A contract logistics firm runs order-picking halls for its clients and moves its equipment from site to site as contracts end. It needs a carrier that hangs from an overhead rail, takes one loaded pallet past the pickers and hands it over sideways at stations. People walk in the same aisles, hand trucks bump into everything, and loads are seldom centred. Whoever is on shift does the repairs, so wearing parts must be catalogue items.

The rail profile, its height and the hall's conveyors are fixed. The stations are still to be built and may be adapted to the carrier. All hand over at one height. Each carrier is delivered with a straight 3.6 m length of rail.

The maker is a steel fabricator with a small machine shop. There is no money for moulds or casting patterns, and only one welding shift.

| Need | Target or limit |
|---|---|
| Volume | 120 a year |
| Works cost | at most €12,000 |
| Load | 1,000 kg with its pallet, EN 13698-1, 1,200 x 800 x 144 mm, long side along the rail |
| Load's centre | up to 200 mm aside |
| Rail | 180 x 60 mm I-section, VDI 3643; underside 2,445 mm above the floor; curves of 1.5 m radius |
| Carrier's height above the rail's top | at most 260 mm |
| Handover height | 468 mm above the floor |
| Travel speed | at least 0.45 m/s |
| Handover, 1,100 mm | at most 7 s of movement |
| Length; width at rest | at most 2,700; 1,100 mm |
| Gap to the floor | at least 70 mm, however it leans |
| Empty mass, with that length of rail | at most 600 kg |
| Touching a person | soft surface; stops within 200 mm |
| Supply | 400 V three-phase, 1.5 kW |
| Running before overhaul | 10,000 km |
| Hall | dry to damp, dusty, 5 to 35 °C |

## Design

## What a loaded stop does to the rail side

I estimate 530 kg for the empty carrier with its rail length, so at most 1,530 kg moves, and I size for that. A brake of 8 N m behind a 29:1 gear gives 8 × 29 / 0.1 m = 2.3 kN at a 200 mm wheel, or 1.5 m/s². The mass hangs about 1.6 m below the rail's top, so a stop also shifts weight to the front wheel. That decides the wheelbase.

| Choice | Option | Result |
|---|---|---|
| Suspension | one trolley, wheels 500 mm apart | 765 kg + 2.3 × 1.6 / 0.5 kN = about 1,500 kg on a wheel; a 200 x 60 tyre carries 1,350 |
| | **two trolleys 1,550 mm apart under a load bar** | about 1,000 kg; I design for 1,250, as the load swings when the brake grabs |
| Height | hoist | every station has one height, so it only adds cost |
| | **fixed hanger** | chosen |
| Handover | rollers | the pallet's bottom boards lie across its path, and drop between rollers unless these stand very close |
| | **two chains** | carry all three boards |

Only the front trolley is driven. The second is a plain copy without motor or controls, which serves the cost aim.

## Trolleys that reach round the rail

Each trolley has two C-shaped plates, joined by aluminium bearing flanges above and a bracket below. The spine is 51 mm wide, and its middle lies 100 mm from the wheel's line. At 1,250 kg each plate takes 6.1 kN: 616 N m / 8,670 mm³ plus the direct pull gives 77 MPa. Brake force crosses the plate's thickness and adds about 33 MPa. In 12 mm plate the sum would be 220 MPa before the notch at the throat and the twist, which is too close to S355's yield. I take 20 mm.

Eight guide rollers per trolley have 1 mm of play in all across the rail; a 1.5 m curve uses 0.1 mm of it. The load bar hangs from each trolley on a 30 mm pin with a thrust bearing. The curve needs asin(775 / 1,500) = 31°, and the swivels allow 45°.

The travel motor must lie along the rail. Pointing up, it would end 435 mm above the rail, against a limit of 260 mm, and pointing down it would take the controller's place; lying, its top is 228 mm above the rail.

| Drive | Needs | Gives |
|---|---|---|
| Travel, 0.75 kW, 29:1 | 2% rolling drag 300 N + 0.3 m/s² 460 N = 760 N | 5.12 × 29 × 0.85 / 0.1 m = 1,260 N, at 0.51 m/s |
| Chains, 0.55 kW, 39:1 | 1,000 kg at a friction of 0.2 = 1,960 N | 120 N m / 53 mm = 2,250 N, at 0.2 m/s |

The gearbox rides on the wheel's shaft, and rubber bushes take only its torque.

## A load that hangs off centre

A rigid hanger would put 1,000 kg × 0.2 m = 1.96 kN m into the guide rollers, 164 mm apart in height: 3 kN on each of eight. So the hanger swings ±3° on two 25 mm pins, against two dampers with bump stops. The stop then takes 1.0 kN m, which halves the rollers' load to 1.5 kN each; their catalogue rating isn't shown yet and must cover that. At a 345 mm lever the stop's 1.0 kN m is 2.9 kN in one damper, so ribs back its clevises.

The load bar is a 100 x 80 x 5 tube. Standing loaded, half the hanging load, 6.6 kN, acts 180 mm from each swivel: 1.19 kN m / 39,900 mm³ = 30 MPa. A stop adds 2.3 kN × 0.24 m = 0.55 kN m in the front pin, and bends the tube at its 50 mm boss holes; both stresses have to be worked out.

Two 120 mm square posts fork into splayed legs, so the pallet passes out sideways between them.

## Holding still for the handover

With the pallet 400 mm out and its load's centre 200 mm farther, it tips the hanger with 5.9 kN m, six times what the damper stop is meant for. Stiffer dampers would only pass this to the rail. As the stations are still to be built, they do the holding. Two 40 mm rollers rise into folded funnels in the base frame. Each mouth is 270 mm wide, against a sway of 112 mm each way; the throat is 42 mm. Four props then lock under flat seats.

The chains are duplex, 1,060 mm apart, driven from one 30 mm shaft so that they stay in step. They roll on polyamide runners. A damp hall can lengthen polyamide by about 1%, 3 mm over the 300 mm between screws, so each runner is fixed in the middle and slides 4 mm each way at the outer screws.

## People ahead, carriers behind

A foam wedge 565 mm deep leads just above the floor. A switching strip lies right under its cover, so a leg opens the stop circuit before the core is crushed. A steel nose on the front trolley carries a rubber buffer. On straight rail it meets the next carrier's striker with 21 mm left between foam and steel, so pushing a failed carrier doesn't crush the bumper.

## What the shop makes

At 120 a year, without moulds or patterns, nearly everything is cut tube and plate.

| Pieces | Material | Process, and what it asks |
|---|---|---|
| Posts, beams, legs, base, load bar | S355 tube | sawn, drilled, welded; plain or mitred ends |
| Trolley plates | S355, 20 mm | laser-cut; holes made in one jig, dowel holes reamed |
| Bearing flanges, lower brackets | 6061-T6 | milled; seat and outline in one set-up |
| Suspension and pivot pins | 42CrMo4 | turned |
| Wheel hubs, shafts and the spacers on them | C45 | turned; deck shaft sawn from bright bar |
| Deck plates, guards, caps | S235 | laser-cut, some folded |
| Controller box and door | DC01 | laser-cut, folded |
| Runners | PA6 | sawn profile, slots milled |
| Bumper | foam and coated fabric on an aluminium plate | cut, glued, sewn |
| Rail | 6063-T6 | bought extrusion, sawn and tapped |

Bought: gearmotors with their own inverters, tyres, bearings, chains, sprockets, dampers, sensors and switchgear.

## Power and cables

Six conductor bars on the rail feed sprung collectors: three phases, earth and a two-wire bus. The controller sits on the front trolley. One 25 mm conduit hangs in a loop over the load bar into the top beam, and ends in a keyed plug, so the hanger can be wired and tested alone. Cables run down inside the front post. The deck's enable passes through a sensor over the front funnel, so the chains move only with a roller home there. It doesn't see the rear roller or the props, so each station must release the handover only once these are locked; that link isn't in the model yet.

## Building it and taking it apart

1. Weld and paint the load bar, hanger and deck frame. All four pivot cheeks are welded on one mandrel.
2. Close each trolley round its wheel and bracket, and run them onto the rail, one from each end.
3. Hang the load bar on the two pins.
4. Fit the deck shaft into the deck from below with gearmotor and sprockets on it. Level the deck on the base.
5. Pin the hanger to the load bar, fit the dampers, plug in the conduit.

For a move to another site, the hanger comes off at two pins, two dampers, an earth strap, the conduit's clamp and its plug.

## Check against the brief

| Target | Verdict |
|---|---|
| 120 a year | no moulds or patterns needed; welding hours not worked out |
| Catalogue wearing parts | met for tyres, bearings, chains, sprockets and collector shoes; missed for the polyamide runners and the bumper's cover, which the maker must supply. The runners must become a catalogue guide profile for duplex chain, sawn to length; one must still be found that fits between the side plates. The cover is glued on, so would the buyer accept a whole spare bumper with each carrier, which changes at five screws and a plug? |
| Works cost | not costed; one driven trolley, no hoist, cut tube and plate serve it |
| Load, 200 mm aside | sized for; stop and dampers to be tested |
| Curves | swivels met, 31° of 45°; collectors and conduit to be tested |
| Above the rail | met, 228 of 260 mm |
| Handover height | met, 468 mm, with levelling feet |
| Speed | met, 0.51 m/s against 0.45 |
| Handover | met, 5.5 of 7 s, plus short ramps; docking comes on top |
| Length; width | met, 2,438 of 2,700; 981 of 1,100 mm |
| Floor gap | met on new tyres, 78 mm at full lean and 100 level; tyre wear, the guide rollers' play and squashed bump stops share the last 8 mm, to be tested; a wear limit for the tyres has to be worked out from what the others leave |
| Mass | to be weighed: 530 kg estimated, but the pieces may add up to about 590 kg, which leaves a thin margin |
| Touch | to be tested: 84 mm of braking plus reaction. Missed in curves: the steel side cuts in by 1,500 × (1 − cos 31°) = 214 mm, inside the foam's path, where it can pin a walker, so each curve must be fenced on both sides, with ends that let only carriers through, which takes aisle room |
| Supply | met, about 1.1 kW: 0.75 kW at 80% efficiency plus the controls; travel and chains never run together |
| 10,000 km | to be tested for tyres, guide rollers, gearbox and collector shoes; the wheel bearings reach 17,700 km: (14 / 4.6 kN)³ million turns × 0.63 m |
| Damp, dust, 5 to 35 °C | runners can slide; to be tested. A loaded stop needs a grip of 2.3 / 9.8 kN = 0.23, not shown on a dusty rail; the controller's heat is still to be worked out |
| Hand trucks | steel guards shield the photocells, but the deck's ends stand 25 mm farther out; what a knock does there has to be worked out and tested |

Trade-offs I accept:

- Changing a tyre or collector shoe means running the carrier off onto a service track. Tyres are pressed on, so the shift also needs a spare wheel set; the buyer must still agree to both.
- Every station needs its lifting frame.

One risk I don't accept: along the rail only the travel brake holds a docked carrier. If it slips or the next carrier bumps it, a pallet that is half out can fall, so each station must raise jaws with its rollers that hold the base frame lengthwise; how exactly the carrier must stop for them has to be worked out.

The model that follows doesn't allow for the jaws, the fences, the catalogue runners or the link to the station's locks yet. All four hold up its release, and so do the buyer's answers on the spare bumper, the service track and the spare wheel set, and the open sums: cost, welding hours, mass and those named above.

design.py (build123d, millimetres) builds the pieces and their assembly, and ends with product, the parts list, where each made piece names the folder of its shop programs. Its other words: bodies: what moves as one, the first standing still; joins: how the copies of a body hold; joints: a tree, each at 0 in the pose drawn; loose: taken away before the rest moves; stops: copies that meet at the end of a range; loops: pins that close a linkage; couples: gears, screws, belts and cables; cables: drawn only; order: each copy with the way it comes from, and how far; show: about six seconds of the product at work; stands: false if it is held, hung or bolted down; mounted: what a wall, door or bench holds; comes_out: pulls right out; carries: the load of its use; yearly: how many are made in a year; spec: the ratings, loads, sizes and flows of such a product; drives: what moves each axis; tools: tool points with their payload; unit: two parts of one bought reducer or screw. Part 1 of 6:

FILE: design.py
"""Pallet carrier of an electrified overhead monorail, on one length of its rail.

It travels along y, bumper toward -y, and hands its pallet over along x. Heights are taken from its lowest face,
the bumper's underside, which hangs 100 above the hall floor."""

import math
from itertools import pairwise

from build123d import *


# ---------------------------------------------------------------- sizes: rail
RAIL_Z, RAIL_H, RAIL_W = 2345, 180, 60  # underside; the 180 x 60 monorail profile of VDI 3643
RAIL_TOP = RAIL_Z + RAIL_H
RAIL_MID = RAIL_Z + RAIL_H / 2
RAIL_FRONT, RAIL_LENGTH = -1500, 3600
RAIL_FLANGE, RAIL_WEB, RAIL_ROOT = 16, 8, 3
SLOT_H, SLOT_MOUTH, SLOT_DEPTH, SLOT_WALL = 80, 56, 17, 8  # clamp slot on the back of the web
RAIL_LIP, RAIL_SCREW_PITCH = (3.5, 8), 450  # the lip keeps the conductor rail's lower edge in
RAIL_SCREW_YS = range(RAIL_FRONT + RAIL_SCREW_PITCH // 2, RAIL_FRONT + RAIL_LENGTH, RAIL_SCREW_PITCH)
RAIL_FIXED_Y, RAIL_SLIDE = RAIL_SCREW_YS[4], 4  # the plastic strips are fixed at one screw, and slide this far each way under the others
SHOULDER_D, SHOULDER_HEAD, SHOULDER_THREAD, SHOULDER_PLAY = 5, (9, 4), 8, 0.2  # M4 shoulder screws
CONDUCTOR_SHOULDER, CODE_SHOULDER, CODE_CLIP_W = 6, 16, 24
CONDUCTOR_Z, CONDUCTOR_H, CONDUCTOR_DEPTH = RAIL_Z + 20, 100, 22
POLE_ZS = [RAIL_Z + 30 + 14 * k for k in range(6)]  # L1, L2, L3, earth and two bus bars
POLE_W, COPPER_T, COPPER_X = 7, 4, -12
EARTH_POLE_Z, EARTH_POLE_W = POLE_ZS[3], 10  # its shoes are too wide for any other slot
LIVE_POLE_ZS = [z for z in POLE_ZS if z != EARTH_POLE_Z]
CONDUCTOR_SCREW_Z = RAIL_Z + 112
CODE_Z, CODE_H, CODE_T, CODE_PITCH = RAIL_Z + 141, 34, 14, 25
HOOK_YS = (-1200, 300, 1800)
HOOK_T, HOOK_W, HOOK_REACH, HOOK_TOP, HOOK_TIP = 20, 70, 230, 2850, -40
HOOK_HOLE_XS = (0, 110)  # for the hall's steelwork
HOOK_FOOT, CLAMP_PLATE, CLAMP_PITCH = (100, 96, 12), (100, 79, 12), (64, 42)  # the screws pull close to the slot's lips
HOOK_FOOT_X = SLOT_DEPTH + SLOT_WALL

# ---------------------------------------------------------------- sizes: trolleys
TROLLEY_Y = 775  # each swivel from the middle
TROLLEY_YS = (-TROLLEY_Y, TROLLEY_Y)
WHEEL_D, WHEEL_W, HUB_D, BAND_D, HUB_BORE = 200, 60, 170, 176, 30  # up to 1250 kg on the driven wheel at a loaded stop
HUB_HOLE_D, HUB_HOLE_CIRCLE = 25, 110
AXLE_Z = RAIL_TOP + WHEEL_D / 2
BEARING_BORE, BEARING_D, BEARING_W, BEARING_RING = 25, 52, 15, 33.6  # 6205
COLLAR_D, ABUTMENT_D, ABUTMENT_W = 38, 32, 2
DRIVE_SHAFT_END, IDLER_SHAFT_END, GEAR_KEY_X, CENTRE_D = -276, -134, -210, 5
END_DISC, END_THREAD = (40, 6), 22  # an M10 screw and this disc clamp the gearbox's hollow shaft, and the wheel behind it, on the drive shaft
KEY_W, KEY_H, KEY_DEPTH, KEY_HUB_DEPTH = 8, 7, 4, 3.3  # DIN 6885 A 8 x 7
WHEEL_KEY, GEAR_KEY, SPROCKET_KEY = 40, 50, 32
LEAD_IN, SLIP, TIGHT = 1, 0.02, 0.01  # chamfer; play of a keyed or pinned seat; grip of a bearing seat
BEARING_SEAT, END_FLOAT = BEARING_D + SLIP, 0.5  # H7: the outer rings slide, so that the bearings are never braced against each other
BEARING_DEPTH, BAND_GRIP = BEARING_W + END_FLOAT / 2, 0.08
FRAME_HALF, PLATE_T = 170, 20  # room between the two plates of a trolley, each way
FRAME_END = FRAME_HALF + PLATE_T
PLATE_BACK, PLATE_THROAT, PLATE_HEAD, PLATE_TAB, PLATE_TOE, PLATE_ARM = -126, -75, 0, -88, 75, 95
PLATE_HEAD_Z, PLATE_TAB_Z, PLATE_TOE_ZS = 2700, 2715, (2532, 2602)
FLANGE_X, FLANGE_T, FLANGE_Z, FLANGE_END_H, FLANGE_CROWN, FLANGE_LIP_D = 40, 30, 2535, 64, 17, 46
FLANGE_MID = FLANGE_X + FLANGE_T / 2
FLANGE_DOWEL_Z, FLANGE_SCREW_PITCH = FLANGE_Z + FLANGE_END_H / 2, 38
FLANGE_SCREW_ZS = [FLANGE_DOWEL_Z + s * FLANGE_SCREW_PITCH / 2 for s in (-1, 1)]
BRACKET_Z, BRACKET_H, BRACKET_W, BRACKET_SCREW_X = 2285, 50, 140, 45
BRACKET_MID, BRACKET_TOP = BRACKET_Z + BRACKET_H / 2, BRACKET_Z + BRACKET_H
POCKET, POCKET_Y, POCKET_R = (64, 76, 30), 78, 10.5
DOWEL_D, DOWEL_L = 8, 32
DOWEL_DEPTH, FLANGE_THREAD, BRACKET_THREAD, ROLLER_THREAD, RANGER_THREAD = 14, 26, 31, 21, 19  # blind holes
ROLLER_D, ROLLER_W, ROLLER_NECK, ROLLER_STUD, ROLLER_Y = 50, 20, 8, 18, 65
ROLLER_PLAY = 0.5  # each side, for the extrusion's tolerance and for curves
ROLLER_X = (RAIL_W + ROLLER_D) / 2 + ROLLER_PLAY
PIN_D, PIN_HEAD_D, PIN_HEAD_H, PIN_THREAD, PIN_TAIL, CROSS_BOLT_Z = 30, 48, 10, 20, 36, 2305
CASTLE, CASTLE_SLOT = {16: (19, 13, 22), 20: (22, 16, 28)}, 4.5  # DIN 935: height, height under the slots, crown
SPLIT_PIN_D, SPLIT_PIN_L = 4, {16: 32, 20: 40}  # ISO 1234
SPLIT_PIN_AT = {d: under + 2.5 for d, (_, under, _) in CASTLE.items()}  # its hole lies this far from the nut's face
MOUNT_X, MOUNT_T, MOUNT_Z, MOUNT_HALF, MOUNT_END_H, MOUNT_CROWN = -130, 10, 2548, 168, 14, 20
MOUNT_EARS, MOUNT_APEX = ((-105, -40), (105, -40)), (0, 43)  # screws, from the wheel's axis
SPACER_D, MOUNT_HOLE_D = 22, 50
MOUNT_SPACER_L = -MOUNT_X - MOUNT_T - FLANGE_X - FLANGE_T
COVER_T, COVER_DEPTH, COVER_Z, COVER_H = 2, 32, 2310, 235
COVER_SCREW_X, COVER_SCREW_ZS = -112, (2370, 2500)
COLLECTOR_Z, COLLECTOR_PITCH, READER_Y, READER_PITCH, EAR_T = sum(POLE_ZS) / 6, 170, -30, 100, 6
NOSE, NOSE_L, NOSE_Z = (120, 60, 3), 364, 2298  # tubes: width, height, wall
NOSE_FLANGE, NOSE_SCREW_X, NOSE_CAP_T, NOSE_HOLE_AT = (190, 76, 8), 80, 8, (30, 75)
NOSE_ROOT = -TROLLEY_Y - FRAME_END - NOSE_FLANGE[2]
STRIKER_T = 15  # on the rear trolley, for the following carrier's buffer; it stands proud of the M12 heads
BUFFER, BUFFER_PITCH = (112, 44, 26), 56
RANGER_Y, RANGER_Z, RANGER, RANGER_FLANGE, RANGER_PITCH = -889, 2163, (110, 80, 72), (140, 84, 6), 126
RANGER_BRACKET_T, RANGER_BRACKET_W, RANGER_BRACKET_LEG, RANGER_FIX_X, RANGER_FIX_Y = 5, 100, 50, 22, -140

# ---------------------------------------------------------------- sizes: gearmotors, from the output axis and the flange's face
GEAR_CASE, GEAR_WALL, GEAR_EAR_T, GEAR_EAR_R = (-65, 65, -52, 108, -145), 6, 20, 18
TORQUE_BUSH_D, TORQUE_RIM_D, TORQUE_RIM, TORQUE_SLEEVE_D = 24, 32, 2, 16  # the case rides on its shaft, and rubber bushes in its ears take only the torque
TORQUE_WASHER = (30, 10.5, 2.5)  # ISO 7093: wider than the bore of an ear, so the case stays on its screws if the rubber fails
MOTOR_AT, MOTOR_D, MOTOR_FROM, MOTOR_TO, MOTOR_END = (50, -80), 156, 90, 250, 335  # IEC frame 80
STATOR_D, ROTOR_D, STACK, WORM_D, WORM_WHEEL_D = 120, 72, (115, 215), 20, 78
TERMINAL_BOX, INVERTER = (100, 210, -26, 81, -160, -110), (70, 236, -57, 81, -210, -160)  # the inverter sits on the motor's terminal box
INVERTER_RIB, INVERTER_RIB_PITCH, INVERTER_FLOOR, INVERTER_THREAD, INVERTER_SCREWS = 12, 10, 35, 14, (90, 56, 155, 12)  # screws: pitches and middle
MOTOR_PLUG_AT, MOTOR_PLUG_D, MOTOR_PLUG_L, MOTOR_PLUG_THREAD = (218, -185), 27, 55, (23, 10)  # M23 x 1
HOLLOW_SHAFT_D, FIN_H, FINS, COWL_FROM, BRAKE_D, BRAKE_L, RUN = 45, 10, 28, 240, 110, 40, 0.06  # RUN: play of a running fit
TRAVEL_RATIO, TRAVEL_MOTOR_NM, TRAVEL_EFFICIENCY = 29, 5.12, 0.85  # 0.75 kW
DECK_RATIO, DECK_MOTOR_NM, DECK_EFFICIENCY = 39, 3.75, 0.82  # 0.55 kW
MOTOR_RPM, OVERLOAD = 1400, 1.5

# ---------------------------------------------------------------- sizes: controller, from the middle of its back, x forward, z outward
CONTROLLER_Z, CONTROLLER_DEPTH = 2435, 115
BOX, BOX_T = (388, 218, 108), 2
DOOR, DOOR_T, SEAL_T, SEAL_W = (400, 230, 24), 1.5, 8, 10
HINGE_STEP = (DOOR[1] - BOX[1]) / 2
BOX_SCREW_X, BOX_SCREW_Y = 160, 95
SWITCH_RAIL_Y, TERMINAL_RAIL_Y = 18, -70  # two top hat rails, each under two of the box's screws
FEED_PORT, SIGNAL_PORTS, GLAND_ROOM = (-126, 80), ((96, 84), (130, 84)), 12  # glands in the back, through holes in the cover that much wider than their thread
CONDUIT_PORT, MOTOR_PORT, RANGER_PORT = (-55, 50), (70, 50), (170, 35)
HANGER_PLUG_D, HANGER_PLUG_L, HANGER_SOCKET = 44, 56, (41, 5, 36, 20)  # socket: flats and height of its collar, thread and top of its nose
ISOLATOR_AT, ISOLATOR_PLATE, ISOLATOR_BODY, ISOLATOR_PITCH, ISOLATOR_HOLE = (12, 50), (48, 5), (43, 39), 36, 10  # main switch in the rear wall
ISOLATOR_KNOB, ISOLATOR_SHAFT_D, ISOLATOR_POLE, PADLOCK_D, PADLOCK_Z = (32, 18), 6, (13, 30), 7, 13  # poles: pitch, and depth behind the wall
STAY_X, STAY_BOX_Z, STAY_DOOR_Y, STAY_LOOP_Y = -140, 65, -10, -84  # a cord, 264 long, is taut when the door lies level
LOCK_Y, LOCK_TAB, LOCK_TAB_Z, LOCK_SPACER_D = 95, (30, 25, 6), 99, 7.1
HINGE_X, HINGE_L, HINGE_PITCH, HINGE_T, HINGE_Z, HINGE_LEAF = 135, 44, 28, 4, 89, 12
PANEL_AT, PANEL, PANEL_PITCH, DISPLAY, DISPLAY_Y = (-50, -10), (110, 130), (98, 118), (80, 22), 8
KEY_SPOTS = [(-32, -36), (-18, -24), (-18, -48), (-4, -36), (26, -26), (26, -46), (-26, 38), (0, 38), (26, 38)]
KEY_CAP_D, STANDOFF_D, STANDOFF_H = 11, 4.2, 10
FOIL, FOIL_KEY_H = (140, 160, 0.5), 1  # the keypad's front foil, with a clear window and embossed keys
BOARD_AT, BOARD, BOARD_PITCH = (100, 0), (140, 120, 1.6), (130, 110)
DIN_RAIL = (360, 35, 7.5)  # EN 60715 top hat
BOX_EARTH, DOOR_EARTH = (-170, -28), (15, -88)
MODULES = {  # on the upper rail: middle, width, height, depth, and the number and pitch of the clamps on each side
    "Fuse holder": (-122, 54, 78, 60, 3, 18),
    "Contactor": (-72, 45, 58, 73, 5, 8),
    "Power supply": (10, 114, 125, 50, 7, 8),  # 40 x 125 x 114, on its side bracket
    "Safety relay": (96, 54, 90, 58, 7, 7),  # DIN 43880 housings, 3 and 2 modules wide
    "Bus modem": (142, 36, 90, 58, 3, 8),
}
ROWS = {  # on the lower rail, likewise; 400 V and earth lie at one end and the 24 V signals at the other
    "Earth terminals": (-128, 42, 49, 40, 5, 6.2),
    "Motor terminals": (-80, 48, 49, 40, 6, 6.2),
    "Signal terminals": (112, 80, 45, 32, 20, 3.5),
}
CLAMP_DEPTH, CORE_D, EARTH_D, SIGNAL_D, BUNDLE_D, POWER_CABLE_D = 5, 2.8, 3.6, 1.5, 4.5, 9
GROMMET_HOLE = 20
EARTH_LUG_T, EARTH_LUG_L, PLATE_EARTH, BAR_EARTH_YS = 0.8, 17, (-105, 2297), (-660, -520)  # earth straps across swivel and sway pivots
PLATE_BOND = (-100, 2440)  # the frame's own earth wire; every lug's seat stays bare
CLIP_R, CLIP_T, CLIP_REACH, LEG_CLIP_Y, LEG_CLIP_ATS, BASE_CLIP_YS = 6.5, 2, 12, 40, (150, 450), (-680, -380)  # for the deck motor's cable

# ---------------------------------------------------------------- sizes: load bar, sway pivots and dampers
BAR, BAR_HALF, BAR_Z = (100, 80, 5), 825, 2195
BAR_TOP = BAR_Z + BAR[1]
CAP_T, VENT_D = 4, 6
BOSS_D, BOSS_BORE, BOSS_COLLAR_D, BOSS_COLLAR_H, BOSS_H, BUSH_L = 50, 34, 80, 11, 100, 30
BOSS_PLAY, BOSS_SCREW_PITCH = 0.1, 46
BOSS_Z, BUSH_GRIP = BAR_Z - BOSS_COLLAR_H, 0.08
THRUST_D, THRUST_H, THRUST_BALL, THRUST_COLLAR_H = 47, 11, 6.35, 6  # 51106
THRUST_CUP_D, THRUST_CUP_BORE, THRUST_CUP_H = 53, 48, 10  # the collar's rim holds the grease and keeps dust out
PIN_SHOULDER_Z = BOSS_Z - THRUST_H
ARM, ARM_Y, UPPER_ARM_TIP, LOWER_ARM_TIP, LOWER_ARM_Z = (40, 100, 4), -740, 372, 322, 1718
UPPER_ARM_Z = BAR_TOP - ARM[1] / 2
UPPER_EYE, LOWER_EYE = (350, 2195), (300, 1778)
CLEVIS_T, CLEVIS_GAP, CLEVIS_W, CLEVIS_REACH, CLEVIS_R = 5, 42, 40, 32, 6
RIB_T, RIB_TOE = 8, 10  # a rib backs each clevis from ear to ear, and runs across the arm's wall to its far corner
ARM_TIE_L, ARM_TIE_T = 70, ARM[1] - BAR[1]  # under the load bar, from the lower flange of one upper arm to the other's
DAMPER_Y = ARM_Y - ARM[0] / 2 - CLEVIS_T - CLEVIS_GAP / 2
DAMPER_L = math.dist(UPPER_EYE, LOWER_EYE)
DAMPER_EYE_D, DAMPER_NECK, DUST_TUBE_D, DUST_TUBE_END, DAMPER_TUBE_D = 30, 28, 50, 270, 40
BUMP_STOP, DAMPER_ROD_D, PISTON_D, PISTON_AT, DAMPER_SLEEVE_D = 60, 12, 34, 250, 15
PIVOT_Y, PIVOT_Z, PIVOT_D, PIVOT_HEAD_D, PIVOT_HEAD_H, PIVOT_THREAD, PIVOT_TAIL = 595, 2152, 25, 38, 8, 16, 32
PIVOT_FLATS = 30  # a spanner holds the pin here while its nut is tightened
KEEPER, KEEPER_PITCH = (52, 20, 6), 32  # screwed to the cheek against the lower flat, so that the pin can't turn in service
KEEPER_DROP = (PIVOT_FLATS + KEEPER[1]) / 2 + 0.3
SWAY, SWIVEL = 3, 45
EYE_BEARING_D, EYE_BEARING_W, EYE_BALL_D, EYE_BALL_W, EYE_NECK_D = 42, 16, 35.5, 29, 30.5  # GEM 25, with a long inner ring
EYE_SEAT, PIVOT_WASHER = round(EYE_BEARING_D - 3 * TIGHT, 2), (40, 17, 6)  # DIN 7349
RETAINER_D, RETAINER_T, RETAINER_BORE, RETAINER_RECESS_D, RETAINER_CIRCLE = 76, 5, 37, 43, 60
CHEEK_W, CHEEK_DROP, CHEEK_R = 92, 38, 20
CHEEK_T, REAR_CHEEK_T, CHEEK_PLAY = 15, 12, 0.4  # the front pair locates the hanger; the thinner rear pair lets it float 3 each way
CHEEK_FACE, CHEEK_BORE = (EYE_BALL_W + CHEEK_PLAY) / 2 + CHEEK_T, PIVOT_D + 0.2
PIVOT_SHANK = 2 * CHEEK_FACE + CHEEK_PLAY  # the nut seats on the pin's shoulder, and doesn't bend the cheeks
LUG_T, LUG_HALF, LUG_TOE = 15, 112, 8
LUG_SHOULDER, LUG_SWAY = 30, 5  # the dampers' bump stops end the sway; the shoulders would meet the load bar only at this angle
CONDUIT_D, CONDUIT_LOOP_YS, CONDUIT_LOOP_Z = 25, (-350, -185), 1960
SADDLE_Y, SADDLE_Z, SADDLE_L, SADDLE_HALF, SADDLE_H, SADDLE_T, SADDLE_R = -95, 2276, 125, 56, 80, 3, 8
CLAMP_X, CLAMP_AT, CLAMP_H, CLAMP_W, CLAMP_RUN = -140, 62, 40, 12, 84  # the conduit's clamp: down the saddle's front slope, and above it

# ---------------------------------------------------------------- sizes: hanger
POST, POST_Y, FORK_Z, POST_TOP = (120, 120, 4), 820, 1047, 2031
POST_FACE, POST_INNER = POST_Y + POST[1] / 2, POST_Y - POST[1] / 2
BEAM, BEAM_Z = (60, 120, 5), 1975
BEAM_X, BEAM_TOP, BEAM_HALF = (POST[0] + BEAM[0]) / 2, BEAM_Z + BEAM[1], POST_FACE - CAP_T
CABLE_HOLE_D, CABLE_HOLE_Z, CONDUIT_Y = 32, 2003, 10
PLUG_SKIRT = 9  # the posts' tops open for drawing the cables in
KNEE, KNEE_Z, KNEE_L, KNEE_ANGLE = (80, 120, 4), 1840, 200, 38
LEG, SPLAY = (60, 120, 4), 17
BASE, BASE_Z = (80, 60, 4), 10
BASE_TOP = BASE_Z + BASE[1]
# Once the carrier has stopped, a station raises a frame under it. Two rollers of 40, which lie along y, run up the funnels from anywhere in the sway and hold the base
# in their throats; four sprung props then lock under the flat seats and bear the handover. Nothing locates the base along y but the travel brake
DOCK_D, DOCK_PROUD, DOCK_ROLLER_D = 50, 4, 40
FUNNEL_T, FUNNEL_R, FUNNEL_HALF, FUNNEL_REACH, FUNNEL_END_H = 8, 18, 200, 70, 44
FUNNEL_MOUTH, FUNNEL_SLOPE, FUNNEL_THROAT, FUNNEL_DEPTH, FUNNEL_H = 270, 25, DOCK_ROLLER_D + 2, 90, 125  # heights from its lower edge
DOCK_SENSOR, DOCK_SENSOR_PITCH, DOCK_SENSOR_DROP = (40, 46, 16), 24, 20  # over the front throat: it sees the roller only when that is home
LEG_L = (FORK_Z - BASE_TOP) / math.cos(math.radians(SPLAY))
LEG_FOOT_X = LEG[0] / 2 / math.cos(math.radians(SPLAY)) + LEG_L * math.sin(math.radians(SPLAY))
BASE_X = round(LEG_FOOT_X)
LEG_GROMMET_AT, LEG_HOLE_AT, HUB_BOX_AT, HUB_BOX, HUB_BOX_PITCH = 305, 730, 590, (56, 140, 20), 126  # along the leg
FORK_T, FORK_H, FORK_INSET = 5, 364, 4
BUTTON_Z, BUTTON_BOX, BUTTON_PITCH, BUTTON_HOLE_Z = 854, (96, 96, 62), 76, 716
TARGET_HALF, TARGET_Z, TARGET_H, TARGET_T, TARGET_LIPS = 390, 2010, 205, 3, (20, 46)
BUTTON_FLOOR, BUTTON_HEAD_D, BUTTON_BASE, BUTTON_TAG, BUTTON_PLUG_X, BUTTON_SOCKET_L = 7, 40, (106, 4), (36, 26, 3), 13, 8
RESET_D, RESET_H = 29, 10  # on the far side of the box
LAMP_X, LAMP_Z, LAMP_D, LAMP_STEP, LAMP_BRACKET_W, LAMP_BRACKET_T = 8, 1915, 36, 33, 36, 6
LAMP_CAP_H = 7
GUARD_Y, GUARD_TIP, GUARD_Z, GUARD_H, GUARD_T, GUARD_LIP = 768, 465, 325, 235, 5, 46
GUARD_WINDOW = (295, 447, 405, 534)
CELL_XS, CELL_Y, CELL, CELL_SCREWS = (360, 420), -827, (26, 54, 92), ((-18, -34), (-18, 34))
CELL_LENS_Z, CELL_RECESS, PLUG_D, PLUG_L = 34, 2, 15, 34  # M12 plug
CELL_BRACKET_T, CELL_FOOT, CELL_FIX_ZS = 3, (30, 356, 400), (368, 388)
REFLECTOR_Z, REFLECTOR, REFLECTOR_PITCH, GUARD_SLOT = 467, (90, 96, 8), 80, (10, 58)
REFLECTOR_X = sum(CELL_XS) / 2

# ---------------------------------------------------------------- sizes: bumper
BUMPER_H, BUMPER_W, BUMPER_DEPTH = 292, 960, 565
BUMPER_FLAT, BUMPER_NOSE_H, BUMPER_NOSE_W = 145, 66, 860
BUMPER_R, SKIN_T, PIPING_D = 12, 1.5, 8
HEM, FLAP_W, FLAP_T = 20, 10, 1  # the hems are glued behind the back plate; the panels are sewn to the piping's two flaps
CORE_INSET = SKIN_T + FLAP_T
CARRIER, CARRIER_WINDOW = (880, 230, 5), (200, 120)
BUMPER_Y, BUMPER_MID = -POST_FACE - CARRIER[2], BUMPER_H / 2
BACK, BACK_T, BACK_R, PAD_T = (BUMPER_W - 8, BUMPER_H - 6), 3, 10, 12
STRIP_T, STRIP_H, STRIP_R = 12, 40, 20  # the strip lies right under the skin, round the nose and along both flanks
STRIP_LEVEL = BUMPER_R + STRIP_H / 2 - BUMPER_H / 2
STRIP_LEAD, STRIP_SPIGOT, STRIP_TAIL = (160, -52), (10, 8), (12, 6)  # from the middle of the back
BUMPER_SCREWS = [(x, z) for x in (60 - BUMPER_W / 2, 0, BUMPER_W / 2 - 60) for z in (60 - BUMPER_H / 2, BUMPER_H / 2 - 60) if x or z > 0]

# ---------------------------------------------------------------- sizes: deck conveyor
DECK_Z, STRAND_Y, STRAND_GAP, SIDE_T = 368, 530, 50, 5
STRAND_YS = (-STRAND_Y, STRAND_Y)
STRAND_IN, STRAND_OUT = STRAND_Y - STRAND_GAP / 2 - SIDE_T, STRAND_Y + STRAND_GAP / 2 + SIDE_T
PITCH, CHAIN_H, CHAIN_ROLLER, CHAIN_ROW, CHAIN_B1, CHAIN_W = 15.875, 14.7, 10.16, 8.3, 9.65, 33.2  # ISO 606 10B-2
LINKS, DRIVE_TEETH, END_TEETH, SNUB_TEETH, TOOTH_W, SET_SCREW_AT = 150, 21, 17, 13, 9, 19
SPROCKET_HUB_D, SPROCKET_HUB_L = 60, 24
END_X, SHAFT_Z, SNUB, TENSION_Z, TENSION_SLOT = 440, 155, (-97, 249), 278, (-40, 70)
SIDE_TIP, SIDE_TOP, SIDE_BOTTOM, SIDE_WAIST, SIDE_KEEL = 490, 358, 240, 260, 78
SIDE_STEP, SIDE_APRON, SIDE_KEEL_HALF, SIDE_RADII, SIDE_EYE = (290, 265), (210, 160), 130, (40, 64), (450, 266)
SHAFT_D, SHAFT_GAP, AXLE_D, IDLER_RING_D = 30, 44, 12, 32
SHAFT_HALF = STRAND_Y + STRAND_GAP / 2 - 2
PAD, UNIT_PITCH, UNIT_FLANGE_T, TORQUE_SPACER_L = (256, 150, 15), 117, 14, 83  # UCFL206
UNIT_WASHER = (28, 15, 1.6)  # DIN 137 B
UNIT, UNIT_MID, UNIT_SEAT_D, UNIT_RING, GRUB_AT = (148, 80, 31), 18, 62, (39.7, 2.1, 38.1), 35
PAD_FACE = STRAND_IN - PAD[2]
DECK_GEAR_Y = TORQUE_SPACER_L + TORQUE_RIM - PAD_FACE
DECK_GEAR_TILT = 11  # the motor points up, so that its cowl draws air and comes off over the tie
RUNNER_HALF, RUNNER_FLOOR, RUNNER_GROOVE, RUNNER_SCREW_XS, BED_T = 385, 15, 38, (-300, 0, 300), 12
RIDGE_W, RUNNER_SEAT, RUNNER_BORE, RUNNER_BEVEL = 8.5, 9, 8, 45
RUNNER_SLIDE = 4  # polyamide swells: a runner is fixed at its middle screw, and slides this far each way under the outer two, which are only set snug
RUNNER_Z = DECK_Z - CHAIN_H - 1 - RUNNER_FLOOR
TENSION_LUG, TENSION_LUG_X, TENSION_COLLAR_D, TENSION_COLLAR_L, TENSION_SCREW_L = (28, 28, 12), 90, 30, 22, 130
STAND_X, STAND_W, STAND_Z, STAND_T, SOLE_T = 340, 90, 100, 4, 8
TIE, TIE_X, TIE_Z, GUSSET = (40, 80, 3), 359, 145, (52, 5)
FOOT, FOOT_PITCH, FOOT_STUD, WELD_STUD_L = (44, 116, 6), 92, 60, 20
WELD_COLLAR, FOOT_HOLE, FOOT_WASHER, LEVELLING_NUT_H = (10, 3.5), 11.5, (16, 8.4, 1.6), 8  # the foot's holes clear the studs' collars, ISO 13918
GUIDE_Y, GUIDE_HALF, GUIDE_Z, GUIDE_LEG, GUIDE_T = 650, 465, 352, 50, 5
GUIDE_FLARE, GUIDE_LAND = (100, 25), 8  # lead-in at each end; how far the foot stands out behind the guide, for its weld
GUIDE_TAB, GUIDE_TAB_XS, GUIDE_SCREW_Y = (50, 104, 8), (-400, 0, 400), 622  # the outer tabs lie under the flares

# ---------------------------------------------------------------- sizes: load
PALLET, PALLET_BOARD, PALLET_BLOCK = (800, 1200, 144), 22, (100, 145)  # EN 13698-1
CELL_Z = DECK_Z + PALLET[2] - 3 * PALLET_BOARD // 2 - CELL_LENS_Z  # the beams meet the pallet's cross boards, which run its whole width above the fork openings
CARTON, CARTON_WALL, CARTON_FOOT, CARTON_Y, TOP_CARTON = (350, 530, 163), 4, 42, 45, (-10, -215)
STRAP, STRAP_YS = (19, 1), (-185, 355)
PAYLOAD_KG, TRANSFER, TRAVEL = 1000, 1100, (-1100, 500)

# ---------------------------------------------------------------- sizes: ISO fasteners, by thread
THREAD_PITCH = {3: 0.5, 4: 0.7, 5: 0.8, 6: 1, 8: 1.25, 10: 1.5, 12: 1.75, 14: 2, 16: 2, 20: 2.5}
CLEAR = {3: 3.4, 4: 4.5, 5: 5.5, 6: 6.6, 8: 9, 10: 11, 12: 13.5, 16: 17.5, 20: 21}
SOCKET_HEAD = {4: (7, 3), 5: (8.5, 4), 6: (10, 5), 8: (13, 6), 10: (16, 8), 12: (18, 10)}  # diameter, key
BUTTON_HEAD = {3: (5.7, 2), 4: (7.6, 2.5), 5: (9.5, 3), 6: (10.5, 4)}
HEXAGON = {3: (5.5, 2, 2.4), 5: (8, 3.5, 4.7), 8: (13, 5.3, 6.8), 10: (16, 6.4, 8.4), 12: (18, 7.5, 10.8), 14: (21, 8.8, 12.8), 16: (24, 10, 14.8), 20: (30, 12.5, 18)}  # flats, head, nut
CLINCH = {4: (5.4, 7.9, 2), 5: (6.4, 8.7, 2), 6: (8.7, 11, 4)}  # hole, body, height
LOCK_NUT_H = {3: 4, 5: 6.2, 8: 9.2, 10: 11.4, 12: 14.4, 16: 19.6}
GLANDS = {16: (19, 23, BUNDLE_D), 20: (25, 27, POWER_CABLE_D), 32: (40, 32, CONDUIT_D)}  # flats, height, and the bore of the seal, tightened on its cable
GLAND_THREAD, GLAND_NUT_H = 8, 6

X, Y, Z = Vector(1, 0, 0), Vector(0, 1, 0), Vector(0, 0, 1)
BOTH = (-1, 1)
UP, DOWN = (Align.CENTER, Align.CENTER, Align.MIN), (Align.CENTER, Align.CENTER, Align.MAX)
CUT, KEEP = Mode.SUBTRACT, Mode.INTERSECT


# ================================================================ features that many pieces share
def at(x, y, z, z_dir=Z, x_dir=None):
    """A place, with the ways in which a piece's z and x point there."""
    return Location(Plane((x, y, z), x_dir or (Y if z_dir.X else X), z_dir))


def sin(degrees):
    return math.sin(math.radians(degrees))


def cos(degrees):
    return math.cos(math.radians(degrees))


def tan(degrees):
    return math.tan(math.radians(degrees))


def grid(dx, dy, x=0, y=0):
    return [(x + i * dx / 2, y + j * dy / 2) for i in BOTH for j in BOTH]


def block(x0, x1, y0, y1, z0, z1, mode=Mode.ADD):
    with Locations(((x0 + x1) / 2, (y0 + y1) / 2, (z0 + z1) / 2)):
        Box(abs(x1 - x0), abs(y1 - y0), abs(z1 - z0), mode=mode)


def rounds(places, d, length, mode=Mode.ADD):
    """Cylinders that stand on the places."""
    with Locations(*places):
        Cylinder(d / 2, length, align=UP, mode=mode)


def holes(places, d, depth):
    """Holes that go down from the places."""
    with Locations(*places):
        Cylinder(d / 2, depth, align=DOWN, mode=CUT)


def tapped(places, d, depth):
    """Blind threads, with the core hole two pitches deeper."""
    holes(places, d, depth)
    holes(places, round(d - THREAD_PITCH[d], 1), depth + 2 * THREAD_PITCH[d])


def hexagon(flats, z, height, mode=Mode.ADD):
    with BuildSketch(Plane.XY.offset(z)) as section:
        RegularPolygon(flats / 2, 6, major_radius=False)
    extrude(section.sketch, amount=height, mode=mode)


def slab(w, h, r, z0, z1, mode=Mode.ADD, middle=(0, 0)):
    """A block with round upright edges."""
    with BuildSketch(Plane.XY.offset(z0)) as section:
        with Locations(middle):
            RectangleRounded(w, h, r)
    extrude(section.sketch, amount=z1 - z0, mode=mode)


def corners(sketch, points, r):
    """Rounds the corners of a sketch that lie at the points."""
    fillet([sketch.vertices().sort_by_distance(Vector(p))[0] for p in points], r)


def rims(part, z, d):
    """The circular edge of that diameter at that height."""
    return part.edges().filter_by(GeomType.CIRCLE).filter_by(lambda e: abs(e.arc_center.Z - z) < 1e-3 and abs(2 * e.radius - d) < 1e-3)


def hollow(w, h, wall):
    """Section of a cold-formed tube, EN 10219."""
    with BuildSketch() as section:
        RectangleRounded(w, h, 2 * wall)
        RectangleRounded(w - 2 * wall, h - 2 * wall, wall, mode=CUT)
    return section.sketch


def folded(points, t, r):
    """Section of bent sheet: one face follows the points, the metal lies to their left, r is the inner radius, or a list of one for each bend."""
    radii = r if isinstance(r, list) else [r] * len(points)
    face = [Vector(p) for p in points]
    left = [(b - a).normalized().rotate(Axis.Z, 90) for a, b in pairwise(face)]
    back = [p + (a + b) * t / (1 + a.dot(b)) for p, (a, b) in zip(face, pairwise([left[0], *left, left[-1]]))]
    with BuildSketch() as section:
        Polygon(*face, *back[::-1], align=None)
        for p, q, (a, b), radius in zip(face[1:], back[1:], pairwise(left), radii):
            outer, inner = (p, q) if a.cross(b).Z > 0 else (q, p)
            corners(section, [inner], radius)
            corners(section, [outer], radius + t)
    return section.sketch


def gable(half, bottom, end_h, apex, crown):
    """A low gable: upright ends, and a round ridge of radius crown about (0, apex)."""
    eave = Vector(half, bottom + end_h - apex)
    angle = math.degrees(math.atan2(eave.Y, eave.X) + math.acos(crown / eave.length))
    x, y = crown * cos(angle), apex + crown * sin(angle)
    with BuildSketch() as outline:
        with BuildLine():
            Polyline((-x, y), (-half, bottom + end_h), (-half, bottom), (half, bottom), (half, bottom + end_h), (x, y))
            ThreePointArc((x, y), (0, apex + crown), (-x, y))
        make_face()
    return outline.sketch


def tube_cap(tube, t=CAP_T):
    """End plate of a tube; half the wall stays free for the weld."""
    w, h, wall = tube
    with BuildPart() as cap:
        with BuildSketch():
            RectangleRounded(w - wall, h - wall, 1.5 * wall)
        extrude(amount=t)
    return cap.part


def sleeve(d, bore, length):
    with BuildPart() as piece:
        Cylinder(d / 2, length, align=UP)
        holes([(0, 0, length)], bore, length)
        chamfer(piece.edges().filter_by(GeomType.CIRCLE), LEAD_IN / 2)
    return piece.part


def tray(w, h, depth, t):
    """A sheet with four walls folded up at a radius of one thickness; the corners have a gap of 0.3, for a weld."""
    with BuildPart() as piece:
        for plane, span, length in ((Plane.XZ, w, h), (Plane.YZ, h, w)):
            with BuildSketch(plane):
                add(folded([(-span / 2, depth), (-span / 2, 0), (span / 2, 0), (span / 2, depth)], t, t))
            extrude(amount=length / 2 - 2 * t, both=True)
            with BuildSketch(plane):
                with Locations(*[(s * (span - t) / 2, depth) for s in BOTH]):
                    Rectangle(t, depth - 3 * t, align=(Align.CENTER, Align.MAX))
            extrude(amount=length / 2 - t - 0.3, both=True)
    return piece.part


def keyway(place, length):
    """A closed keyway that goes down from the place, along its x."""
    with BuildSketch(Plane(place)) as slot:
        SlotOverall(length, KEY_W)
    extrude(slot.sketch, amount=-KEY_DEPTH, mode=CUT)


# ================================================================ rail
def rail_outline():
    """The rail's section from its middle: an I with a clamp slot on its +x side, and a lip on the other side of its lower flange."""
    h, w, web, under = RAIL_H / 2, RAIL_W / 2, RAIL_WEB / 2, RAIL_H / 2 - RAIL_FLANGE
    flange = [(web, under - RAIL_ROOT), (web + RAIL_ROOT, under), (w, under), (w, h - 1), (w - 1, h)]
    slot = [(web, SLOT_H / 2), (SLOT_DEPTH, SLOT_H / 2), (SLOT_DEPTH, SLOT_MOUTH / 2), (HOOK_FOOT_X, SLOT_MOUTH / 2), (HOOK_FOOT_X, SLOT_H / 2 + SLOT_WALL), (web, SLOT_H / 2 + SLOT_WALL)]
    lip = [(w - RAIL_LIP[0], under), (w - RAIL_LIP[0], under - RAIL_LIP[1]), (w, under - RAIL_LIP[1])]
    right, lower_left = slot + flange, flange[:2] + lip + flange[3:]
    return right + [(-x, y) for x, y in flange[::-1]] + [(-x, -y) for x, y in lower_left] + [(x, -y) for x, y in right[::-1]]


RAIL_STATIONS = [RAIL_FRONT + RAIL_LENGTH - y for y in RAIL_SCREW_YS]  # from the rail's rear end


def make_rail():
    with BuildPart() as rail:
        with BuildSketch():
            Polygon(*rail_outline(), align=None)
        extrude(amount=RAIL_LENGTH)
        holes([at(-RAIL_WEB / 2, z - RAIL_MID, station, -X) for station in RAIL_STATIONS for z in (CONDUCTOR_SCREW_Z, CODE_Z)], 4, RAIL_WEB)
    return rail.part


def make_rail_hook():
    foot, top, w = HOOK_FOOT_X + HOOK_FOOT[2], HOOK_TOP - RAIL_MID, HOOK_W
    outer = [(HOOK_REACH, -w / 2), (HOOK_REACH, top)]
    inner = [(HOOK_REACH - w, top - w), (HOOK_REACH - w, w / 2)]
    with BuildPart() as hook:
        with BuildSketch() as outline:
            Polygon((foot, -w / 2), *outer, (HOOK_TIP, top), (HOOK_TIP, top - w), *inner, (foot, w / 2), align=None)
            corners(outline, outer, 1.5 * w)
            corners(outline, inner, w / 2)
        extrude(amount=HOOK_T)
        holes([(x, top - w / 2, HOOK_T) for x in HOOK_HOLE_XS], CLEAR[16], HOOK_T)
    return hook.part


def make_hook_foot():
    with BuildPart() as foot:
        with BuildSketch():
            RectangleRounded(*HOOK_FOOT[:2], 6)
        extrude(amount=HOOK_FOOT[2])
        holes([(x, y, HOOK_FOOT[2]) for x, y in grid(*CLAMP_PITCH)], CLEAR[8], HOOK_FOOT[2])
    return foot.part


def make_clamp_plate():
    with BuildPart() as plate:
        with BuildSketch():
            RectangleRounded(*CLAMP_PLATE[:2], 6)
        extrude(amount=CLAMP_PLATE[2])
        holes([(x, y, CLAMP_PLATE[2]) for x, y in grid(*CLAMP_PITCH)], 8, CLAMP_PLATE[2])
    return plate.part


# ================================================================ trolleys
PLATE_DOWELS = [(-FLANGE_MID, FLANGE_DOWEL_Z), (FLANGE_MID, FLANGE_DOWEL_Z), (0, BRACKET_MID)]


def make_trolley_plate():
    """The C that reaches round the rail; y is the height above the rail's underside."""
    low, high = PLATE_TOE_ZS
    throat = [(PLATE_THROAT, BRACKET_TOP), (PLATE_THROAT, low)]
    instep, step = (PLATE_HEAD, high), (PLATE_TAB, PLATE_HEAD_Z)
    tips = [(PLATE_TOE, low), (PLATE_TOE, high), (PLATE_HEAD, PLATE_HEAD_Z), (PLATE_TAB, PLATE_TAB_Z), (PLATE_BACK, PLATE_TAB_Z), (PLATE_BACK, BRACKET_Z), (PLATE_ARM, BRACKET_Z), (PLATE_ARM, BRACKET_TOP)]

    def flat(points, z=0):
        return [(x, height - RAIL_Z, z) for x, height in points]

    with BuildPart() as plate:
        with BuildSketch() as outline:
            Polygon(*flat([*throat, *tips[:2], instep, tips[2], step, *tips[3:]]), align=None)
            corners(outline, flat([*throat, instep]), 15)
            corners(outline, flat([*tips, step]), 5)
        extrude(amount=PLATE_T)
        holes(flat([(s * FLANGE_MID, z) for s in BOTH for z in FLANGE_SCREW_ZS], PLATE_T), CLEAR[10], PLATE_T)
        holes(flat([(s * BRACKET_SCREW_X, BRACKET_MID) for s in BOTH], PLATE_T), CLEAR[12], PLATE_T)
        holes(flat(PLATE_DOWELS, PLATE_T), DOWEL_D, PLATE_T)
        holes(flat([(s * NOSE_SCREW_X, BRACKET_MID) for s in BOTH], PLATE_T), 8, PLATE_T)
        holes(flat([(COVER_SCREW_X, z) for z in COVER_SCREW_ZS], PLATE_T), 6, PLATE_T)
        holes(flat([PLATE_EARTH, PLATE_BOND], PLATE_T), 5, PLATE_T)
    return plate.part


def make_bearing_flange():
    """Carries one wheel bearing and two guide rollers; z = 0 is the face toward the wheel."""
    bottom, mid = FLANGE_Z - AXLE_Z, FLANGE_T / 2
    with BuildPart() as flange:
        extrude(gable(FRAME_HALF, bottom, FLANGE_END_H, MOUNT_APEX[1], FLANGE_CROWN), amount=-FLANGE_T)
        holes([(0, 0, 0)], BEARING_SEAT, BEARING_DEPTH)
        holes([(0, 0, 0)], FLANGE_LIP_D, FLANGE_T)
        chamfer(rims(flange, 0, BEARING_SEAT), LEAD_IN / 2)
        holes([(x, y, 0) for x, y in (*MOUNT_EARS, MOUNT_APEX)], 10, FLANGE_T)
        tapped([at(s * FRAME_HALF, z - AXLE_Z, -mid, s * X) for s in BOTH for z in FLANGE_SCREW_ZS], 10, FLANGE_THREAD)
        holes([at(s * FRAME_HALF, FLANGE_DOWEL_Z - AXLE_Z, -mid, s * X) for s in BOTH], DOWEL_D, DOWEL_DEPTH)
        tapped([at(s * ROLLER_Y, bottom, FLANGE_X - ROLLER_X, -Y) for s in BOTH], 10, ROLLER_THREAD)
    return flange.part


def make_lower_bracket():
    """Carries the suspension pin and four guide rollers; z = 0 is its top."""
    w, length, depth = POCKET
    with BuildPart() as bracket:
        Box(BRACKET_W, 2 * FRAME_HALF, BRACKET_H, align=DOWN)
        with BuildSketch():
            with Locations((0, -POCKET_Y), (0, POCKET_Y)):
                RectangleRounded(w, length, POCKET_R)
        extrude(amount=-depth, mode=CUT)
        holes([(0, 0, 0)], PIN_HEAD_D + 2, PIN_HEAD_H)
        holes([(0, 0, 0)], PIN_D, BRACKET_H)
        chamfer(rims(bracket, -PIN_HEAD_H, PIN_D), LEAD_IN / 2)
        holes([at(BRACKET_W / 2, 0, CROSS_BOLT_Z - BRACKET_TOP, X)], CLEAR[10], BRACKET_W)
        tapped(grid(2 * ROLLER_X, 2 * ROLLER_Y), 10, ROLLER_THREAD)
        tapped([at(x, y, -BRACKET_H / 2, y * Y) for x, y in grid(2 * BRACKET_SCREW_X, 2 * FRAME_HALF)], 12, BRACKET_THREAD)
        holes([at(0, s * FRAME_HALF, -BRACKET_H / 2, s * Y) for s in BOTH], DOWEL_D, DOWEL_DEPTH)
        tapped([at(s * RANGER_FIX_X, RANGER_FIX_Y, -BRACKET_H, -Z) for s in BOTH], 8, RANGER_THREAD)
    return bracket.part


def make_wheel_hub():
    with BuildPart() as hub:  # the band's seat is knurled, and drawn plain
        Cylinder((HUB_D + BAND_GRIP) / 2, WHEEL_W)
        Cylinder(HUB_BORE / 2, WHEEL_W, mode=CUT)
        chamfer(hub.edges().filter_by(GeomType.CIRCLE), LEAD_IN)
        with PolarLocations(HUB_HOLE_CIRCLE / 2, 6, 30):
            Cylinder(HUB_HOLE_D / 2, WHEEL_W, mode=CUT)
        block(0, HUB_BORE / 2 + KEY_HUB_DEPTH, -KEY_W / 2, KEY_W / 2, -WHEEL_W / 2, WHEEL_W / 2, CUT)
    return hub.part


def wheel_shaft(end):
    """z runs across the rail from the wheel's middle; end is where it stops on the gear's side."""
    stub, seat_end = FLANGE_X + BEARING_W + 2 * LEAD_IN, -FLANGE_X - BEARING_W - 1
    steps = [(end, BEARING_BORE - SLIP), (seat_end, BEARING_BORE + TIGHT), (1 - WHEEL_W / 2, HUB_BORE - SLIP), (WHEEL_W / 2, COLLAR_D),
             (FLANGE_X - ABUTMENT_W, ABUTMENT_D), (FLANGE_X, BEARING_BORE + TIGHT), (stub, 0)]
    with BuildPart() as shaft:
        for (z0, d), (z1, _) in pairwise(steps):
            rounds([(0, 0, z0)], d, z1 - z0)
        chamfer(rims(shaft, *steps[0]) + rims(shaft, *steps[2]) + rims(shaft, stub, BEARING_BORE + TIGHT), LEAD_IN)
        with Locations(at(0, 0, end), at(0, 0, stub, -Z)):
            Cone(CENTRE_D / 2, 0, CENTRE_D / 2, align=UP, mode=CUT)
        keyway(at(HUB_BORE / 2, 0, 0, X, Z), WHEEL_KEY)
    return shaft.part


def make_idler_shaft():
    return wheel_shaft(IDLER_SHAFT_END)


def make_drive_shaft():
    with BuildPart() as shaft:
        add(wheel_shaft(DRIVE_SHAFT_END))
        keyway(at(BEARING_BORE / 2, 0, GEAR_KEY_X, X, Z), GEAR_KEY)
        tapped([at(0, 0, DRIVE_SHAFT_END, -Z)], 10, END_THREAD)
    return shaft.part


def make_wheel_spacer():
    length = FLANGE_X - WHEEL_W / 2
    with BuildPart() as spacer:
        rounds([(0, 0, 0)], COLLAR_D, length - ABUTMENT_W)
        rounds([(0, 0, 0)], ABUTMENT_D, length)
        holes([(0, 0, length)], BEARING_BORE + 0.2, length)
        chamfer(rims(spacer, 0, BEARING_BORE + 0.2) + rims(spacer, length, BEARING_BORE + 0.2) + rims(spacer, 0, COLLAR_D), LEAD_IN / 2)
    return spacer.part


GEAR_SPACER_L = TORQUE_RIM - MOUNT_X - FLANGE_X - BEARING_W


def make_gear_spacer():
    """Between the wheel bearing's inner ring and the gearbox's hollow shaft."""
    return sleeve(ABUTMENT_D, BEARING_BORE + 0.2, GEAR_SPACER_L)


def make_end_disc():
    return sleeve(END_DISC[0], CLEAR[10], END_DISC[1])

def make_gear_mount():
    with BuildPart() as mount:
        extrude(gable(MOUNT_HALF, MOUNT_Z - AXLE_Z, MOUNT_END_H, MOUNT_APEX[1], MOUNT_CROWN), amount=MOUNT_T)
        holes([(0, 0, MOUNT_T)], MOUNT_HOLE_D, MOUNT_T)
        holes([(x, y, MOUNT_T) for x, y in MOUNT_EARS], CLEAR[10], MOUNT_T)
        with Locations((*MOUNT_APEX, MOUNT_T)):
            CounterSinkHole(CLEAR[10] / 2, 11.2, MOUNT_T, 90)
    return mount.part


def make_mount_spacer():
    return sleeve(SPACER_D, CLEAR[10], MOUNT_SPACER_L)


PIN_SHANK = BRACKET_TOP - PIN_HEAD_H - PIN_SHOULDER_Z


def headed_pin(head_d, head_h, d, shank, thread, tail):
    """z = 0 is the underside of the head; the threaded tail points down."""
    with BuildPart() as pin:
        rounds([(0, 0, 0)], head_d, head_h)
        rounds([(0, 0, -shank)], d, shank)
        rounds([(0, 0, -shank - tail)], thread, tail)
        chamfer(rims(pin, head_h, head_d) + rims(pin, -shank, d), LEAD_IN)
        chamfer(rims(pin, -shank - tail, thread), 0.75 * THREAD_PITCH[thread])
    return pin.part


def make_suspension_pin():
    with BuildPart() as pin:
        add(headed_pin(PIN_HEAD_D, PIN_HEAD_H, PIN_D - 2 * SLIP, PIN_SHANK, PIN_THREAD, PIN_TAIL))
        holes([at(PIN_D / 2, 0, CROSS_BOLT_Z - BRACKET_TOP + PIN_HEAD_H, X)], 10.5, PIN_D)
        holes([at(PIN_THREAD / 2, 0, -PIN_SHANK - THRUST_COLLAR_H - SPLIT_PIN_AT[PIN_THREAD], X)], SPLIT_PIN_D, PIN_THREAD)
    return pin.part


def make_thrust_collar():
    """A cup round the thrust bearing; z = 0 is the floor on which the bearing lies, and z points to the nut."""
    with BuildPart() as collar:
        rounds([(0, 0, -THRUST_CUP_H)], THRUST_CUP_D, THRUST_CUP_H + THRUST_COLLAR_H)
        chamfer(collar.edges().filter_by(GeomType.CIRCLE), LEAD_IN / 2)
        holes([(0, 0, 0)], THRUST_CUP_BORE, THRUST_CUP_H)
        holes([(0, 0, THRUST_COLLAR_H)], CLEAR[PIN_THREAD], THRUST_COLLAR_H)
        chamfer(rims(collar, -THRUST_CUP_H, THRUST_CUP_BORE) + rims(collar, 0, CLEAR[PIN_THREAD]), LEAD_IN / 2)
    return collar.part


def make_idler_cover():
    """A galvanised pan over the open side of a trolley; z = 0 is its outer face, x runs along the rail."""
    half = FRAME_END + COVER_T
    with BuildPart() as cover:
        with BuildSketch(Plane.XZ):
            add(folded([(-half, COVER_DEPTH), (-half, 0), (half, 0), (half, COVER_DEPTH)], COVER_T, COVER_T))
        extrude(amount=COVER_H / 2, both=True)
        holes([at(s * half, z - COVER_Z - COVER_H / 2, COVER_SCREW_X - MOUNT_X, s * X) for s in BOTH for z in COVER_SCREW_ZS], CLEAR[6], COVER_T)
    return cover.part


BOX_SCREWS = [(s * BOX_SCREW_X, y) for y in (BOX_SCREW_Y, SWITCH_RAIL_Y, TERMINAL_RAIL_Y) for s in BOTH]
BACK_PORTS = {20: [FEED_PORT], 16: SIGNAL_PORTS}
PICKUP_STUDS = [(s * COLLECTOR_PITCH / 2, COLLECTOR_Z) for s in BOTH] + [(READER_Y + s * READER_PITCH / 2, CODE_Z) for s in BOTH]


def make_drive_cover():
    """The same pan, with clinch nuts for the controller outside and clinch studs for the collector and code reader inside."""
    mid = COVER_Z + COVER_H / 2
    with BuildPart() as cover:
        add(make_idler_cover())
        holes([(x, CONTROLLER_Z + y - mid, COVER_T) for x, y in BOX_SCREWS], CLINCH[5][0], COVER_T)
        holes([(x, z - mid, COVER_T) for x, z in PICKUP_STUDS], 5, COVER_T)
        for d, ports in BACK_PORTS.items():
            holes([(-x, CONTROLLER_Z + y - mid, COVER_T) for x, y in ports], d + GLAND_ROOM, COVER_T)
    return cover.part


def make_nose_tube():
    w, h, wall = NOSE
    with BuildPart() as tube:
        extrude(hollow(*NOSE), amount=NOSE_L)
        holes([at(-w / 2, 0, NOSE_HOLE_AT[0], -X), at(0, -h / 2, NOSE_HOLE_AT[1], -Y)], GROMMET_HOLE, wall)
    return tube.part


def end_plate(t):
    """A plate on a trolley's end face."""
    with BuildPart() as plate:
        with BuildSketch():
            RectangleRounded(*NOSE_FLANGE[:2], 6)
        extrude(amount=t)
        holes([(s * NOSE_SCREW_X, BRACKET_MID - NOSE_Z, t) for s in BOTH], CLEAR[8], t)
        holes([(s * BRACKET_SCREW_X, BRACKET_MID - NOSE_Z, t) for s in BOTH], SOCKET_HEAD[12][0] + 2, t)  # room for the trolley's screw heads
    return plate.part


def make_nose_flange():
    return end_plate(NOSE_FLANGE[2])


def make_striker():
    return end_plate(STRIKER_T)


def make_nose_cap():
    with BuildPart() as cap:
        add(tube_cap(NOSE, NOSE_CAP_T))
        holes([(s * BUFFER_PITCH / 2, 0, NOSE_CAP_T) for s in BOTH], 8, NOSE_CAP_T)
    return cap.part


def make_ranger_bracket():
    """Hangs the distance sensor under the drive trolley; the origin is its top back edge."""
    t, level, (w, h, _) = RANGER_BRACKET_T, RANGER_Z - BRACKET_Z, RANGER_FLANGE
    with BuildPart() as bracket:
        with BuildSketch(Plane.YZ):
            add(folded([(0, level - h / 2), (0, 0), (-RANGER_BRACKET_LEG, 0)], t, 5))
        extrude(amount=RANGER_BRACKET_W / 2, both=True)
        block(-w / 2, w / 2, -t, 0, level - h / 2, level + h / 2)
        holes([(s * RANGER_FIX_X, RANGER_FIX_Y - TROLLEY_Y - RANGER_Y - t, 0) for s in BOTH], CLEAR[8], t)
        holes([at(x, 0, z, Y) for x, z in grid(RANGER_PITCH, h - 16, 0, level)], 5, t)
    return bracket.part


# ================================================================ controller
def make_controller_box():
    w, h, _ = BOX
    with BuildPart() as box:
        add(tray(*BOX, BOX_T))
        holes([(x, y, BOX_T) for x, y in BOX_SCREWS], CLEAR[5], BOX_T)
        for d, ports in BACK_PORTS.items():
            holes([(x, y, BOX_T) for x, y in ports], d + 0.2, BOX_T)
        holes([at(-w / 2, *CONDUIT_PORT, -X)], 32.3, BOX_T)
        holes([at(-w / 2, *MOTOR_PORT, -X)], 20.2, BOX_T)
        holes([at(RANGER_PORT[0], -h / 2, RANGER_PORT[1], -Y)], 16.2, BOX_T)
        holes([at(s * HINGE_X + k * HINGE_PITCH / 2, -h / 2, HINGE_Z - HINGE_LEAF, -Y) for s in BOTH for k in BOTH], 3, BOX_T)
        holes([(*BOX_EARTH, BOX_T)], 5, BOX_T)
        holes([at(STAY_X, h / 2, STAY_BOX_Z, Y)], 5, BOX_T)
        holes([at(-w / 2, *ISOLATOR_AT, -X)], ISOLATOR_HOLE, BOX_T)
        holes([at(-w / 2, y, z, -X) for y, z in grid(ISOLATOR_PITCH, ISOLATOR_PITCH, *ISOLATOR_AT)], CLEAR[4], BOX_T)
    return box.part


STANDOFFS = grid(*PANEL_PITCH, *PANEL_AT) + grid(*BOARD_PITCH, *BOARD_AT)
